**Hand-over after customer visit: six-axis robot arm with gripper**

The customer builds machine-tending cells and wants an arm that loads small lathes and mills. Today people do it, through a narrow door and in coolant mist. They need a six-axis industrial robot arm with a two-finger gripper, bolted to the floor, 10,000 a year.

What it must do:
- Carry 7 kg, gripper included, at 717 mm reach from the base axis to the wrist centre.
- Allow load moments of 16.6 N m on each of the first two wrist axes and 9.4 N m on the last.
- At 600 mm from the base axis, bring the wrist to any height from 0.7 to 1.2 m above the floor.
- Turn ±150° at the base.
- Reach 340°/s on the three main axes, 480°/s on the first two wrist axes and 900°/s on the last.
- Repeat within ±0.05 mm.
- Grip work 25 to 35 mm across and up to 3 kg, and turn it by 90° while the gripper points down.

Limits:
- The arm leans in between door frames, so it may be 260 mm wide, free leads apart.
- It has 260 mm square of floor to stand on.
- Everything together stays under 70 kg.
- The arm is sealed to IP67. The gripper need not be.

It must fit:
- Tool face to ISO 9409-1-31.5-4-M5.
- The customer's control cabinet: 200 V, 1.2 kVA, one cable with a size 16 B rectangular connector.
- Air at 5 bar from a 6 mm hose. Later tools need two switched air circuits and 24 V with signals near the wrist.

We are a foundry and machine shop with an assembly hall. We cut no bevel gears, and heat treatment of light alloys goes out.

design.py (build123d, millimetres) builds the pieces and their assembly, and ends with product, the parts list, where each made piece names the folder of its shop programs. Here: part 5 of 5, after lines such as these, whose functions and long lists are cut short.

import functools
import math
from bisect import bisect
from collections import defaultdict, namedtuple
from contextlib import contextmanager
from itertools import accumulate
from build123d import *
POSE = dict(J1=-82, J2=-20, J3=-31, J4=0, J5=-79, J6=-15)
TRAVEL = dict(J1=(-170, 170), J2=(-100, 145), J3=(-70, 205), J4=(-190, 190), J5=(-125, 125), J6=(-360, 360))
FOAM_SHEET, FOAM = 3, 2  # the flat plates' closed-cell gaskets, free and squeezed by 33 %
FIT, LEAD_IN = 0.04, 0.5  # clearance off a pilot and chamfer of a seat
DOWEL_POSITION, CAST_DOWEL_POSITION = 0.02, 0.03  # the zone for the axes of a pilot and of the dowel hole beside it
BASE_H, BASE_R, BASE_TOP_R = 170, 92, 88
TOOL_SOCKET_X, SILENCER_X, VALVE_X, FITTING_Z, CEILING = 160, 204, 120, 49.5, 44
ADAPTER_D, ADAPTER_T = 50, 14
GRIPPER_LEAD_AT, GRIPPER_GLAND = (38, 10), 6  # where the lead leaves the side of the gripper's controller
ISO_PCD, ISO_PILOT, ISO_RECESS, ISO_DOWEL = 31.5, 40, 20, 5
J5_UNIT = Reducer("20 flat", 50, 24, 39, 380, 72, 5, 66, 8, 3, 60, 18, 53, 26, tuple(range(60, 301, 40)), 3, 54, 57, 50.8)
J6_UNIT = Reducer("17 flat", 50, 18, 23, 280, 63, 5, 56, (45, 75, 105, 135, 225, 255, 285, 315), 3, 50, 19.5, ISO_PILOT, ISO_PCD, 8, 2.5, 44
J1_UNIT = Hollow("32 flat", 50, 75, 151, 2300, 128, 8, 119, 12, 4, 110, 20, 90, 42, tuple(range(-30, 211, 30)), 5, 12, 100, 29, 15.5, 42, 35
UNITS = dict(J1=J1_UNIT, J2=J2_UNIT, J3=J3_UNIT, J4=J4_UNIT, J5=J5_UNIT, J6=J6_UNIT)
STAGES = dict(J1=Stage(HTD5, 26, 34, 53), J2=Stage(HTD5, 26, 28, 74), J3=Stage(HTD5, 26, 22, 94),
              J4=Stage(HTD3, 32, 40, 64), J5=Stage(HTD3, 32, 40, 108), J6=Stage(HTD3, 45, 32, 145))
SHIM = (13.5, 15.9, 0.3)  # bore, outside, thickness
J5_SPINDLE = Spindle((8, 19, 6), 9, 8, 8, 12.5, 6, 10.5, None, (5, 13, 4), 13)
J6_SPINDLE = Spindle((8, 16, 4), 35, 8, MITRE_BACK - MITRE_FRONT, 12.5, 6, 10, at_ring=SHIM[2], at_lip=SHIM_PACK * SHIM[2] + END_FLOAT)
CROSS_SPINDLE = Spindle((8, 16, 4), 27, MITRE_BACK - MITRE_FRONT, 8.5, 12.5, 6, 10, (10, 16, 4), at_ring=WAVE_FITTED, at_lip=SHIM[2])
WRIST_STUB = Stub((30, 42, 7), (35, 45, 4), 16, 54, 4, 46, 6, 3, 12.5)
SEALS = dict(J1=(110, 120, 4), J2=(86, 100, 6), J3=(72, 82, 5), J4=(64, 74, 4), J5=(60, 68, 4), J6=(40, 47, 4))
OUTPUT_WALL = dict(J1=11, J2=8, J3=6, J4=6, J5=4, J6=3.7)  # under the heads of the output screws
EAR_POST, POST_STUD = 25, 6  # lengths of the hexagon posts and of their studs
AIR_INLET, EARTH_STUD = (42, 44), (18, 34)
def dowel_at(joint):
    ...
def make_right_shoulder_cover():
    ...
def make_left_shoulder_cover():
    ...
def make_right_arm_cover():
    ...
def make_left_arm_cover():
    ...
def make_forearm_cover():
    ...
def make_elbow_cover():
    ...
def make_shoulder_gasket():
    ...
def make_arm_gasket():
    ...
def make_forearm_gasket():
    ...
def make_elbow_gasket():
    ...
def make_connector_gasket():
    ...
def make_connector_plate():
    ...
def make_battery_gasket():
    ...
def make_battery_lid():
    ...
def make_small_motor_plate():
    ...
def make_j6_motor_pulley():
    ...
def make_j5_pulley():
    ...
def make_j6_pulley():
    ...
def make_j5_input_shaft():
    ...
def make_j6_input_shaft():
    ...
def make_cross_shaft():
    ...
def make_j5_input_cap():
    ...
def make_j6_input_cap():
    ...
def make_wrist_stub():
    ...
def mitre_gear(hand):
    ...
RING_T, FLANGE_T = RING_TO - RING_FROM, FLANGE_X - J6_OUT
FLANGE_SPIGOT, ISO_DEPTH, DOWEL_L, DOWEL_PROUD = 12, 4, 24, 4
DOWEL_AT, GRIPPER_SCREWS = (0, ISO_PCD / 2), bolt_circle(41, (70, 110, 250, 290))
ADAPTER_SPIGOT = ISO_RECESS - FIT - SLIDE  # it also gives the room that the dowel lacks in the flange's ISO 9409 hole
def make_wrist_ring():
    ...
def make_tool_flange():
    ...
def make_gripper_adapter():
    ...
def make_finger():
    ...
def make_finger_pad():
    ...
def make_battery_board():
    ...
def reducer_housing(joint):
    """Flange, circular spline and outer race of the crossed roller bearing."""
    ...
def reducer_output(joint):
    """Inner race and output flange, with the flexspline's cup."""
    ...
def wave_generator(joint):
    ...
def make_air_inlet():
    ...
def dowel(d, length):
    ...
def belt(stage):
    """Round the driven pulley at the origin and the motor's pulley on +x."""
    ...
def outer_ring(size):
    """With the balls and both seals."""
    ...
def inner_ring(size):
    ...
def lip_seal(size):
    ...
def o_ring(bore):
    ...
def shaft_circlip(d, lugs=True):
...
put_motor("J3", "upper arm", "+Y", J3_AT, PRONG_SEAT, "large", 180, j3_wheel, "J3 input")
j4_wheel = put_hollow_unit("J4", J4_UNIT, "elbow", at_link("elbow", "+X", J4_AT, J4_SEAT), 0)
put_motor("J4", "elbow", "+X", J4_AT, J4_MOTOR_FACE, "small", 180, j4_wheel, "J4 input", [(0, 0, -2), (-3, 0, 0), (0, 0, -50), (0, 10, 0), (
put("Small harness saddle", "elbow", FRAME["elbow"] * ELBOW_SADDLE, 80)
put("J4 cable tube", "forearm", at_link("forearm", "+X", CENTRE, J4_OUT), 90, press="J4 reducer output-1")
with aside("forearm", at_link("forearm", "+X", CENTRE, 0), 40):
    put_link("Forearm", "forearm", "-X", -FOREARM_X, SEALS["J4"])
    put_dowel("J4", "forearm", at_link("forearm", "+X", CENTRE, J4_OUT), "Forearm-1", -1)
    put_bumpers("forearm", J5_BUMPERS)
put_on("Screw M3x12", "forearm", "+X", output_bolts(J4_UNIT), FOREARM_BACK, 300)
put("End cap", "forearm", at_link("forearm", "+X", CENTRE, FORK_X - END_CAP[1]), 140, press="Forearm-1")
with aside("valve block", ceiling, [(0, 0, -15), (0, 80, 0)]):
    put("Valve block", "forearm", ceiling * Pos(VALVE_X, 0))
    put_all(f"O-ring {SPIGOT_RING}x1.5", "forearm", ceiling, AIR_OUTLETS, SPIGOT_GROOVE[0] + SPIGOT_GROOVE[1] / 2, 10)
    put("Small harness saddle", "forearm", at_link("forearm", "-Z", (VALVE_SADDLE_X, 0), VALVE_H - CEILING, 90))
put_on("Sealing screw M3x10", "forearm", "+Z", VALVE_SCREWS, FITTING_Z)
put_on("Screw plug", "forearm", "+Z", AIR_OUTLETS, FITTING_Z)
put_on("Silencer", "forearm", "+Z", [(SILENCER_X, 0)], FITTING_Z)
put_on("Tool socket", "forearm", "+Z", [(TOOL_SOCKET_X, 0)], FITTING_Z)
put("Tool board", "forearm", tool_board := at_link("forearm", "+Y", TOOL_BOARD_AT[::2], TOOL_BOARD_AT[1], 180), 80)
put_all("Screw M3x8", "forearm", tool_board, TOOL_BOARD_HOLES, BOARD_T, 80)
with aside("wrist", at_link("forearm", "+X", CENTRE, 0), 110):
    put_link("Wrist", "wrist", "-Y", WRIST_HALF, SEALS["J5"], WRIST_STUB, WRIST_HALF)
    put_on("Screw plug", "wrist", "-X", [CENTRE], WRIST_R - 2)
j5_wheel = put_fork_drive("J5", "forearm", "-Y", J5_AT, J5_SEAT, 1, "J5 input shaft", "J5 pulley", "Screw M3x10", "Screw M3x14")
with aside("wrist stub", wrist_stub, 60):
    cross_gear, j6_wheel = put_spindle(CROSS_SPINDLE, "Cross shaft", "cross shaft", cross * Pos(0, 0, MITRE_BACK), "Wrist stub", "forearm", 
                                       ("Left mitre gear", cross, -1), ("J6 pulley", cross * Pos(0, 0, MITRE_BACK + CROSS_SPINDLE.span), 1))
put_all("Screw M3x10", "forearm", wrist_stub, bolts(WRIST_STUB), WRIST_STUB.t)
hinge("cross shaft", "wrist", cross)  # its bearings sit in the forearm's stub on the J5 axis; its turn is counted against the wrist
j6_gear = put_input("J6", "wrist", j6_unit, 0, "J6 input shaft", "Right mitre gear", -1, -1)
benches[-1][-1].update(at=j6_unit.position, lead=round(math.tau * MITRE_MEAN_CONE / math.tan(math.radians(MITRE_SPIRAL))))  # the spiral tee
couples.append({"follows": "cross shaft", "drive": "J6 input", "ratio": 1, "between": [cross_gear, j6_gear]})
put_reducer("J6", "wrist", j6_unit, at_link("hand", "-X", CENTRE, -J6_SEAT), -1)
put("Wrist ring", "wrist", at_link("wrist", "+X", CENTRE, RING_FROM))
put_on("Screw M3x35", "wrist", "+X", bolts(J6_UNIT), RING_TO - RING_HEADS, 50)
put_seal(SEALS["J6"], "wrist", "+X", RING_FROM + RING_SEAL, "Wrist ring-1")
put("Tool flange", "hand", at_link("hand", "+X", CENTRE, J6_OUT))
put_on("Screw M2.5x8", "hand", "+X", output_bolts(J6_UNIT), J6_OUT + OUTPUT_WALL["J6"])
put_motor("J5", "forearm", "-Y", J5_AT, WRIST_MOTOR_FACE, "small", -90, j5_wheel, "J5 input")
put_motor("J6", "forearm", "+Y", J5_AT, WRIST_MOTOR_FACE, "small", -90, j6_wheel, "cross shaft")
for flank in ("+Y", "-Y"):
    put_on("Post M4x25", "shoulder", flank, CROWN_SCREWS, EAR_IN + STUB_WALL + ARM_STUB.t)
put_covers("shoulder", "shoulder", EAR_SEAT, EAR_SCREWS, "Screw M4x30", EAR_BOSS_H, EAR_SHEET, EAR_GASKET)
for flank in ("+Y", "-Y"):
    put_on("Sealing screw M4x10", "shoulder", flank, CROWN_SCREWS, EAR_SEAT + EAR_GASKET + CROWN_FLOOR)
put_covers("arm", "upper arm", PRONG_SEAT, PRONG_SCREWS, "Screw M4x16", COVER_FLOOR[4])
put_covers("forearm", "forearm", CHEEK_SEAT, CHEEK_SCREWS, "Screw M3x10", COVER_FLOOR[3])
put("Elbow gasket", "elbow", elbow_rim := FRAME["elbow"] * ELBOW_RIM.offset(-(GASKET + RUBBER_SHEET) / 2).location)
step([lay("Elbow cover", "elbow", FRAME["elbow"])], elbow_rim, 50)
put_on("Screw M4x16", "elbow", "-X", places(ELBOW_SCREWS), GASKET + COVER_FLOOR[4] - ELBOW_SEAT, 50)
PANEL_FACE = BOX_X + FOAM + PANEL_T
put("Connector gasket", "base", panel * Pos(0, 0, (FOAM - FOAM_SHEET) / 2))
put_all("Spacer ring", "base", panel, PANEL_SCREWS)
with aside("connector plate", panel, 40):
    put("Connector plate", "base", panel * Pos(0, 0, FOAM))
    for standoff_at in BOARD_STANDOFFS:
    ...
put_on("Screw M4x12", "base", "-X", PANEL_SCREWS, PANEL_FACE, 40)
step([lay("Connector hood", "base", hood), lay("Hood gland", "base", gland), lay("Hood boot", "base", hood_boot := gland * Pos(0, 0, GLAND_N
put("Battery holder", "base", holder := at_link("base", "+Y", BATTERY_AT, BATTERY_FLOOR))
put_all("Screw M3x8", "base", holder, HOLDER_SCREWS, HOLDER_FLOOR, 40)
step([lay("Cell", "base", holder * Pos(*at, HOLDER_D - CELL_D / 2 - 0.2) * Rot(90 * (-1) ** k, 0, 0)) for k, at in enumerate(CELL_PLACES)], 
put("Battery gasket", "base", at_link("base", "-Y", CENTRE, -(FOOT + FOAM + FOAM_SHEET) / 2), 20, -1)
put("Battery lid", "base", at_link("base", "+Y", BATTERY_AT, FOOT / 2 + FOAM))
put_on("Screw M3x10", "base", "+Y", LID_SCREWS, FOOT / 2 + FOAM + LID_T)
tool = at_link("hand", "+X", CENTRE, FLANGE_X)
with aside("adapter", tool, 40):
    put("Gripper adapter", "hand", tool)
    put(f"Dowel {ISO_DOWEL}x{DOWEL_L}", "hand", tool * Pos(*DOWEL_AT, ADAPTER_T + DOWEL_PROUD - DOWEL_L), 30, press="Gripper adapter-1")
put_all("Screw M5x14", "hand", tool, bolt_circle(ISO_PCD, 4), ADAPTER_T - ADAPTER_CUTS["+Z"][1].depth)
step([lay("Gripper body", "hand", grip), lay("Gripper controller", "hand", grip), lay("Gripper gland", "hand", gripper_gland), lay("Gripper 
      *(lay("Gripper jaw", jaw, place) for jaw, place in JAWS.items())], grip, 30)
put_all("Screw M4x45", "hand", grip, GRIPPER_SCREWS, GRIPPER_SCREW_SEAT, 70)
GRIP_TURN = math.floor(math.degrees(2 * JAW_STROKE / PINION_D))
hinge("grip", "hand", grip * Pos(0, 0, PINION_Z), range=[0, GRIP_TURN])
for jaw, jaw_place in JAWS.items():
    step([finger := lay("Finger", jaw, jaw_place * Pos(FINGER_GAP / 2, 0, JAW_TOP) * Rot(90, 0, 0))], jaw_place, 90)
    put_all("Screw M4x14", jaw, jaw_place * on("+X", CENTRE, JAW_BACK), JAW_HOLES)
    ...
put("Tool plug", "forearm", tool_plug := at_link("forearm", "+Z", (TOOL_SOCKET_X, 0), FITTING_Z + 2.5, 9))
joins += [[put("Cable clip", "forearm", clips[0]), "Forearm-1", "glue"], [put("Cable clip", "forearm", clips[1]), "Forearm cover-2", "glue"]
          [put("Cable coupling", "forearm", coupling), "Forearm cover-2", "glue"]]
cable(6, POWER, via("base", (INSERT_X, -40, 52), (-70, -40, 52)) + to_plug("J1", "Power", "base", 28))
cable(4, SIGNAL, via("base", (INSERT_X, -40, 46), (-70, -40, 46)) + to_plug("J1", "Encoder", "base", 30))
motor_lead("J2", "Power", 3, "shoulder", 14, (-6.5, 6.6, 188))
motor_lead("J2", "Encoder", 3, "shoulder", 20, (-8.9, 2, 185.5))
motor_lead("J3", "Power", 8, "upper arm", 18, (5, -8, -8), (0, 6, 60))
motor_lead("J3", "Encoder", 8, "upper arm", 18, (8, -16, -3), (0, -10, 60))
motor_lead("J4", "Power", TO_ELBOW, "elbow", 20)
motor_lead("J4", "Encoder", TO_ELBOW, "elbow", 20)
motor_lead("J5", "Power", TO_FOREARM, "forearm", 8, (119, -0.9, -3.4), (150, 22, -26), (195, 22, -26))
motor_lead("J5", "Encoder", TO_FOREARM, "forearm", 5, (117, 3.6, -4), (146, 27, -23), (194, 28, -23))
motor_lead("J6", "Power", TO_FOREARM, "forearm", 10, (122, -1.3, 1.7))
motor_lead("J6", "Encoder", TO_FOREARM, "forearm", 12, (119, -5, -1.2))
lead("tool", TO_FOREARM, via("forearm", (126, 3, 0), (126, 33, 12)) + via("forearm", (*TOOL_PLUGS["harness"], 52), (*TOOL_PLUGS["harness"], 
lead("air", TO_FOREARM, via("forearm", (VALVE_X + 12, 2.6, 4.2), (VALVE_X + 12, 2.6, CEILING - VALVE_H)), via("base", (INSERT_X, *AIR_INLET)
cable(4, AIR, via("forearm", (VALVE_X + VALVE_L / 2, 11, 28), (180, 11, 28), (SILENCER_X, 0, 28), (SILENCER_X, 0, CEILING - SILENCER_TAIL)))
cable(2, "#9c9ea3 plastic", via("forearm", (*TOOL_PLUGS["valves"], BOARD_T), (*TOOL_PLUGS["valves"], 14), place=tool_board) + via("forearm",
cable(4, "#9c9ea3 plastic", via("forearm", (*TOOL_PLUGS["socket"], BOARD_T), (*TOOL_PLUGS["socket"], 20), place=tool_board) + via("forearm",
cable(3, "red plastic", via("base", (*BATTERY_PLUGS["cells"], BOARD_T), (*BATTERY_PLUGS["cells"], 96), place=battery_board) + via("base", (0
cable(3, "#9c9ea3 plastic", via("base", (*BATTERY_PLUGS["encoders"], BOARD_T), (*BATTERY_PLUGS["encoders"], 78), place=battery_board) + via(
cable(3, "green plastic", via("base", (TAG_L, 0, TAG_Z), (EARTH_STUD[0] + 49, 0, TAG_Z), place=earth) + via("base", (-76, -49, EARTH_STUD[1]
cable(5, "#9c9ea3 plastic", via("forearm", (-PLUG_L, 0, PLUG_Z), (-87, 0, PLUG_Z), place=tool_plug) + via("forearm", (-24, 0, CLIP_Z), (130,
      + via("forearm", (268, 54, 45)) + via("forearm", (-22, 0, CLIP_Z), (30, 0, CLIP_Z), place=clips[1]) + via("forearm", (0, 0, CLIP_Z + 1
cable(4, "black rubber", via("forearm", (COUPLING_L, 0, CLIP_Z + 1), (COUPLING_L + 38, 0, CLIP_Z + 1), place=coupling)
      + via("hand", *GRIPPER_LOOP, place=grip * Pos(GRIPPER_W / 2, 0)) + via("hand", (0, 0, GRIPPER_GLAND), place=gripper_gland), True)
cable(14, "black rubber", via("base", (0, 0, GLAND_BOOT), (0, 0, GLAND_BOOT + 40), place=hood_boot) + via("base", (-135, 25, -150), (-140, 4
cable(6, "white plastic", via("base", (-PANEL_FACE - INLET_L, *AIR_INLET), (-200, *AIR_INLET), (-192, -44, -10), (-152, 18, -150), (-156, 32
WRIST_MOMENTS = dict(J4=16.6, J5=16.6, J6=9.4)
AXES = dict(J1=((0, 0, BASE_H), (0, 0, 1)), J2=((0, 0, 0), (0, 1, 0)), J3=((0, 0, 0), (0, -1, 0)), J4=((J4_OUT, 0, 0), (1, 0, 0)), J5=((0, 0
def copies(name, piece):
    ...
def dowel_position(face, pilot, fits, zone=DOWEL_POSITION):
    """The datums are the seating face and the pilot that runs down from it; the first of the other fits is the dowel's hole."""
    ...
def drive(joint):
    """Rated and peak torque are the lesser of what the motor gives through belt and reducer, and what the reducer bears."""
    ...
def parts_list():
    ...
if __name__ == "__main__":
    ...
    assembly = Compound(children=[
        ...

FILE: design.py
        spots["Lip seal 60x68x4"][0] * lip_seal(SEALS["J5"]),  # Lip seal 60x68x4-1
        spots["Bearing 30x42x7 outer ring"][0] * outer_ring(WRIST_STUB.bearing),  # Bearing 30x42x7 outer ring-1
        spots["Bearing 30x42x7 inner ring"][0] * inner_ring(WRIST_STUB.bearing),  # Bearing 30x42x7 inner ring-1
        spots["Lip seal 35x45x4"][0] * lip_seal(WRIST_STUB.seal),  # Lip seal 35x45x4-1
        spots["J5 reducer housing"][0] * reducer_housing("J5"),  # J5 reducer housing-1
        spots["J5 reducer output"][0] * reducer_output("J5"),  # J5 reducer output-1
        *copies("Screw M3x10", cap_screw(3, 10)),  # Screw M3x10
        spots["O-ring 57x1.5"][0] * o_ring(J5_UNIT.ring),  # O-ring 57x1.5-1
        spots["J5 input shaft"][0] * make_j5_input_shaft(),  # J5 input shaft-1
        *copies("Bearing 8x16x4 outer ring", outer_ring(J6_SPINDLE.bearing)),  # Bearing 8x16x4 outer ring
        *copies("Bearing 8x16x4 inner ring", inner_ring(J6_SPINDLE.bearing)),  # Bearing 8x16x4 inner ring
        *copies("Key 2x6", parallel_key(J5_SPINDLE)),  # Key 2x6
        spots["J5 input cap"][0] * make_j5_input_cap(),  # J5 input cap-1
        spots["Bearing 8x19x6 outer ring"][0] * outer_ring(J5_SPINDLE.bearing),  # Bearing 8x19x6 outer ring-1
        spots["Bearing 8x19x6 inner ring"][0] * inner_ring(J5_SPINDLE.bearing),  # Bearing 8x19x6 inner ring-1
        spots["Bearing 5x13x4 outer ring"][0] * outer_ring(J5_SPINDLE.tail),  # Bearing 5x13x4 outer ring-1
        spots["Bearing 5x13x4 inner ring"][0] * inner_ring(J5_SPINDLE.tail),  # Bearing 5x13x4 inner ring-1
        spots["Bore snap ring 19"][0] * bore_ring(19),  # Bore snap ring 19-1
        spots["J5 wave generator"][0] * wave_generator("J5"),  # J5 wave generator-1
        spots["J5 pulley"][0] * make_j5_pulley(),  # J5 pulley-1
        *copies("Screw M3x14", cap_screw(3, 14)),  # Screw M3x14
        spots["Cross shaft"][0] * make_cross_shaft(),  # Cross shaft-1
        spots["Wrist stub"][0] * make_wrist_stub(),  # Wrist stub-1
        spots["Lip seal 10x16x4"][0] * lip_seal(CROSS_SPINDLE.seal),  # Lip seal 10x16x4-1
        *copies("Bore snap ring 16", bore_ring(16)),  # Bore snap ring 16
        *copies("Shaft snap ring 8", shaft_circlip(8, lugs=False)),  # Shaft snap ring 8
        *copies("Bearing shim", washer(*SHIM)),  # Bearing shim
        spots["Wave washer"][0] * make_wave_washer(),  # Wave washer-1
        spots["Left mitre gear"][0] * mitre_gear(-1),  # Left mitre gear-1
        spots["Right mitre gear"][0] * mitre_gear(1),  # Right mitre gear-1
        spots["J6 pulley"][0] * make_j6_pulley(),  # J6 pulley-1
        spots["J6 input shaft"][0] * make_j6_input_shaft(),  # J6 input shaft-1
        spots["J6 input cap"][0] * make_j6_input_cap(),  # J6 input cap-1
        spots["J6 wave generator"][0] * wave_generator("J6"),  # J6 wave generator-1
        spots["J6 reducer housing"][0] * reducer_housing("J6"),  # J6 reducer housing-1
        spots["J6 reducer output"][0] * reducer_output("J6"),  # J6 reducer output-1
        spots["O-ring 47x1.5"][0] * o_ring(J6_UNIT.ring),  # O-ring 47x1.5-1
        spots["Wrist ring"][0] * make_wrist_ring(),  # Wrist ring-1
        *copies("Screw M3x35", cap_screw(3, 35)),  # Screw M3x35
        spots["Lip seal 40x47x4"][0] * lip_seal(SEALS["J6"]),  # Lip seal 40x47x4-1
        spots["Tool flange"][0] * make_tool_flange(),  # Tool flange-1
        *copies("Screw M2.5x8", cap_screw(2.5, 8)),  # Screw M2.5x8
        *copies("Small motor plate", make_small_motor_plate()),  # Small motor plate
        spots["J5 belt"][0] * belt(STAGES["J5"]),  # J5 belt-1
        spots["J6 motor pulley"][0] * make_j6_motor_pulley(),  # J6 motor pulley-1
        spots["J6 belt"][0] * belt(STAGES["J6"]),  # J6 belt-1
        *copies("Post M4x25", post(4, EAR_POST)),  # Post M4x25
        *copies("Shoulder gasket", make_shoulder_gasket()),  # Shoulder gasket
        spots["Right shoulder cover"][0] * make_right_shoulder_cover(),  # Right shoulder cover-1
        spots["Left shoulder cover"][0] * make_left_shoulder_cover(),  # Left shoulder cover-1
        *copies("Screw M4x30", cap_screw(4, 30)),  # Screw M4x30
        *copies("Arm gasket", make_arm_gasket()),  # Arm gasket
        spots["Right arm cover"][0] * make_right_arm_cover(),  # Right arm cover-1
        spots["Left arm cover"][0] * make_left_arm_cover(),  # Left arm cover-1
        *copies("Forearm gasket", make_forearm_gasket()),  # Forearm gasket
        *copies("Forearm cover", make_forearm_cover()),  # Forearm cover
        spots["Elbow gasket"][0] * make_elbow_gasket(),  # Elbow gasket-1
        spots["Elbow cover"][0] * make_elbow_cover(),  # Elbow cover-1
        spots["Connector gasket"][0] * make_connector_gasket(),  # Connector gasket-1
        *copies("Spacer ring", washer(4.3, 7, FOAM)),  # Spacer ring
        spots["Connector plate"][0] * make_connector_plate(),  # Connector plate-1
        *copies("Clinch standoff", make_clinch_standoff()),  # Clinch standoff
        spots["Battery board"][0] * make_battery_board(),  # Battery board-1
        *copies("Screw M3x5", cap_screw(3, 5)),  # Screw M3x5
        spots["Earth screw"][0] * cap_screw(4, 12),  # Earth screw-1
        spots["Earth terminal"][0] * make_earth_terminal(),  # Earth terminal-1
        spots["Earth nut"][0] * make_earth_nut(),  # Earth nut-1
        spots["Air inlet"][0] * make_air_inlet(),  # Air inlet-1
        spots["Bulkhead socket"][0] * make_bulkhead_socket(),  # Bulkhead socket-1
        *copies("Screw M4x8", cap_screw(4, 8)),  # Screw M4x8
        spots["Connector hood"][0] * make_connector_hood(),  # Connector hood-1
        spots["Hood gland"][0] * make_hood_gland(),  # Hood gland-1
        spots["Hood boot"][0] * cable_boot(20, 17, GLAND_BOOT),  # Hood boot-1
        spots["Battery holder"][0] * make_battery_holder(),  # Battery holder-1
        *copies("Cell", make_cell()),  # Cell
        spots["Battery gasket"][0] * make_battery_gasket(),  # Battery gasket-1
        spots["Battery lid"][0] * make_battery_lid(),  # Battery lid-1
        spots["Dowel 5x24"][0] * dowel(ISO_DOWEL, DOWEL_L),  # Dowel 5x24-1
        spots["Gripper adapter"][0] * make_gripper_adapter(),  # Gripper adapter-1
        spots["Gripper body"][0] * make_gripper_body(),  # Gripper body-1
        spots["Gripper controller"][0] * make_gripper_controller(),  # Gripper controller-1
        spots["Gripper gland"][0] * cable_boot(9, 7, GRIPPER_GLAND),  # Gripper gland-1
        spots["Gripper pinion"][0] * make_gripper_pinion(),  # Gripper pinion-1
        *copies("Gripper jaw", make_gripper_jaw()),  # Gripper jaw
        *copies("Screw M4x45", cap_screw(4, 45)),  # Screw M4x45
        *copies("Finger", make_finger()),  # Finger
        *copies("Finger pad", make_finger_pad()),  # Finger pad
        spots["Tool plug"][0] * make_tool_plug(),  # Tool plug-1
        *copies("Cable clip", make_cable_clip()),  # Cable clip
        spots["Cable coupling"][0] * make_cable_coupling(),  # Cable coupling-1
    ])

    product = {
        "name": "Six-axis industrial robot arm, 7 kg, with gripper and pedestal",
        "yearly": 10000,
        "pieces": parts_list(),
        # A dowel hole is placed closely to the pilot beside it: the shoulder's in the same set-up, the others from a zero that is probed on the turned bore.
        "tolerances": {"Shoulder": dowel_position(BASE_H, J1_UNIT.out, [(*dowel_at("J1"), BASE_H + OUTPUT_WALL["J1"] / 2)], CAST_DOWEL_POSITION),
                       "Tool flange": dowel_position(FLANGE_T, ISO_RECESS, [(*DOWEL_AT, FLANGE_T / 2), (*dowel_at("J6"), FLANGE_T / 2), ((FLANGE_SPIGOT - FIT) / 2, 0, -1)]),
                       "Gripper adapter": dowel_position(0, ADAPTER_SPIGOT, [(*DOWEL_AT, ADAPTER_T / 2)])},
        "bodies": bodies,
        "joins": joins,
        "joints": [{"name": joint, "type": "hinge", "on": LINKS[k], "moves": LINKS[k + 1], "at": point(FRAME[LINKS[k + 1]], *at), "axis": heading(FRAME[LINKS[k + 1]], *axis),
                    "range": [end - POSE[joint] for end in TRAVEL[joint]]} for k, (joint, (at, axis)) in enumerate(AXES.items())] + joints,
        "couples": couples,
        # The fingers grip with 100 N each. Their rubber pads hold 140 N dry, and their grooves 73 N across a level round, which suits work pieces of up to 3.5 kg at twice their weight.
        "drives": [*map(drive, UNITS), {"joint": "grip", "by": ["Gripper body-1", "Gripper pinion-1"], "rated": 1.2, "peak": 1.2, "speed": 480, "brake": True}],
        "tools": [{"on": "Tool flange-1", "at": tool.position, "payload_kg": 7}],
        "carries": [{"on": ["Tool flange-1"], "newtons": 69}],
        # The amplifiers and the two-channel stop circuit are in the controller's cabinet; a stop cuts the motor rail and the brake rail, and the brakes close.
        # Motor rail: 200 V three-phase from one amplifier an axis, on 10 A contacts of the base's connector; rated currents are 2.8 A (J1, J3), 4.2 A (J2) and 1.6 A (J4 to J6).
        # Each amplifier's limit keeps its reducer within its peak torque: J1 7 A, J2 6.3 A, J3 4.3 A, J4 2.5 A, J5 2.8 A, J6 3.1 A.
        # Brake rail: 24 V from the cabinet's brake outputs, 0.3 A a motor. Both rails reach each motor's power plug in an orange lead of six cores, all insulated for 600 V:
        # 6 mm with 0.5 mm2 for J1 to J3, 5 mm with 0.25 mm2 for J4 to J6.
        # Encoder rail: 5 V, 0.1 A each, with a serial pair to the amplifier and the backup pair, in a screened green 4 mm lead of its own to each encoder plug.
        # Backup rail: 6 V from four C cells (red lead) through the battery board's fuse and diode to the six encoder pairs at the connector (grey lead), 0.3 mA.
        # Tool rail: 24 V 1.5 A from the cabinet (grey 4 mm lead) to the tool board, which feeds the two valve coils and,
        # through a 4 mm lead with six cores of 0.25 mm2, the tool socket and the outer lead, the gripper's controller.
        # Earth: 3 mm lead from the connector to its own stud in the connector plate; each power lead has an earth core, which earths its link through the motor plate.
        # Air: a 6 mm hose to the inlet, blue 4 mm tube on to the valves, and from them to the silencer; the four outlets are plugged, as this gripper is electric.
        # Each lead comes finished, with its plug at one end and crimp contacts that latch into the base's connector at the other, and is threaded from the base, plug first.
        # J2's angled plugs pass the J1 tube first, power before encoder; then come the slim power plugs, which pass the J4 tube beside one lead, then the rest.
        # To renew the J4 belt, the forearm's five leads and its air tube are unplugged and drawn back into the elbow.
        # The leads are threaded and plugged before the covers and the connector plate go on, and have 100 of spare length behind that plate
        "cables": cables,
        "order": benches[0],
        "show": [{"move": {"J1": 20, "J2": 55, "J3": 15, "J5": 40, "J6": 45}, "seconds": 1.2},
                 {"move": {"grip": GRIP_TURN}, "seconds": 0.4},
                 {"move": {"J1": 80, "J2": 15, "J3": 35, "J4": 70, "J5": 60, "J6": -60}, "seconds": 1.3},
                 {"move": {"J1": 172, "J2": 55, "J3": 15, "J4": 0, "J5": 40, "J6": 30}, "seconds": 1.4},
                 {"move": {"grip": 0}, "seconds": 0.4},
                 {"move": {"J1": 0, "J2": 0, "J3": 0, "J5": 0, "J6": 0}, "seconds": 1.5}],
        "stands": False,
        "mounted": ["Pedestal-1", *anchors],
        # The arm weighs 25 kg; 32 kg for the pedestal and 1 kg for the gripper are estimates. IP67 is the arm's, not the gripper's; volts and watts are the cabinet's supply
        "spec": {"grams": 58000, "volts": 200, "watts": 1200, "ip": 67, "mates": [["Tool flange-1", "PCD 31.5"]],
                 "loads": [{"joint": joint, "newton_metres": moment} for joint, moment in WRIST_MOMENTS.items()],
                 "flows": [{"of": "air", "bar": 5, "in": point(FRAME["base"], -PANEL_FACE - 14, *AIR_INLET), "out": point(FRAME["forearm"], SILENCER_X, 0, CEILING + 2), "bore": 2}]},
    }
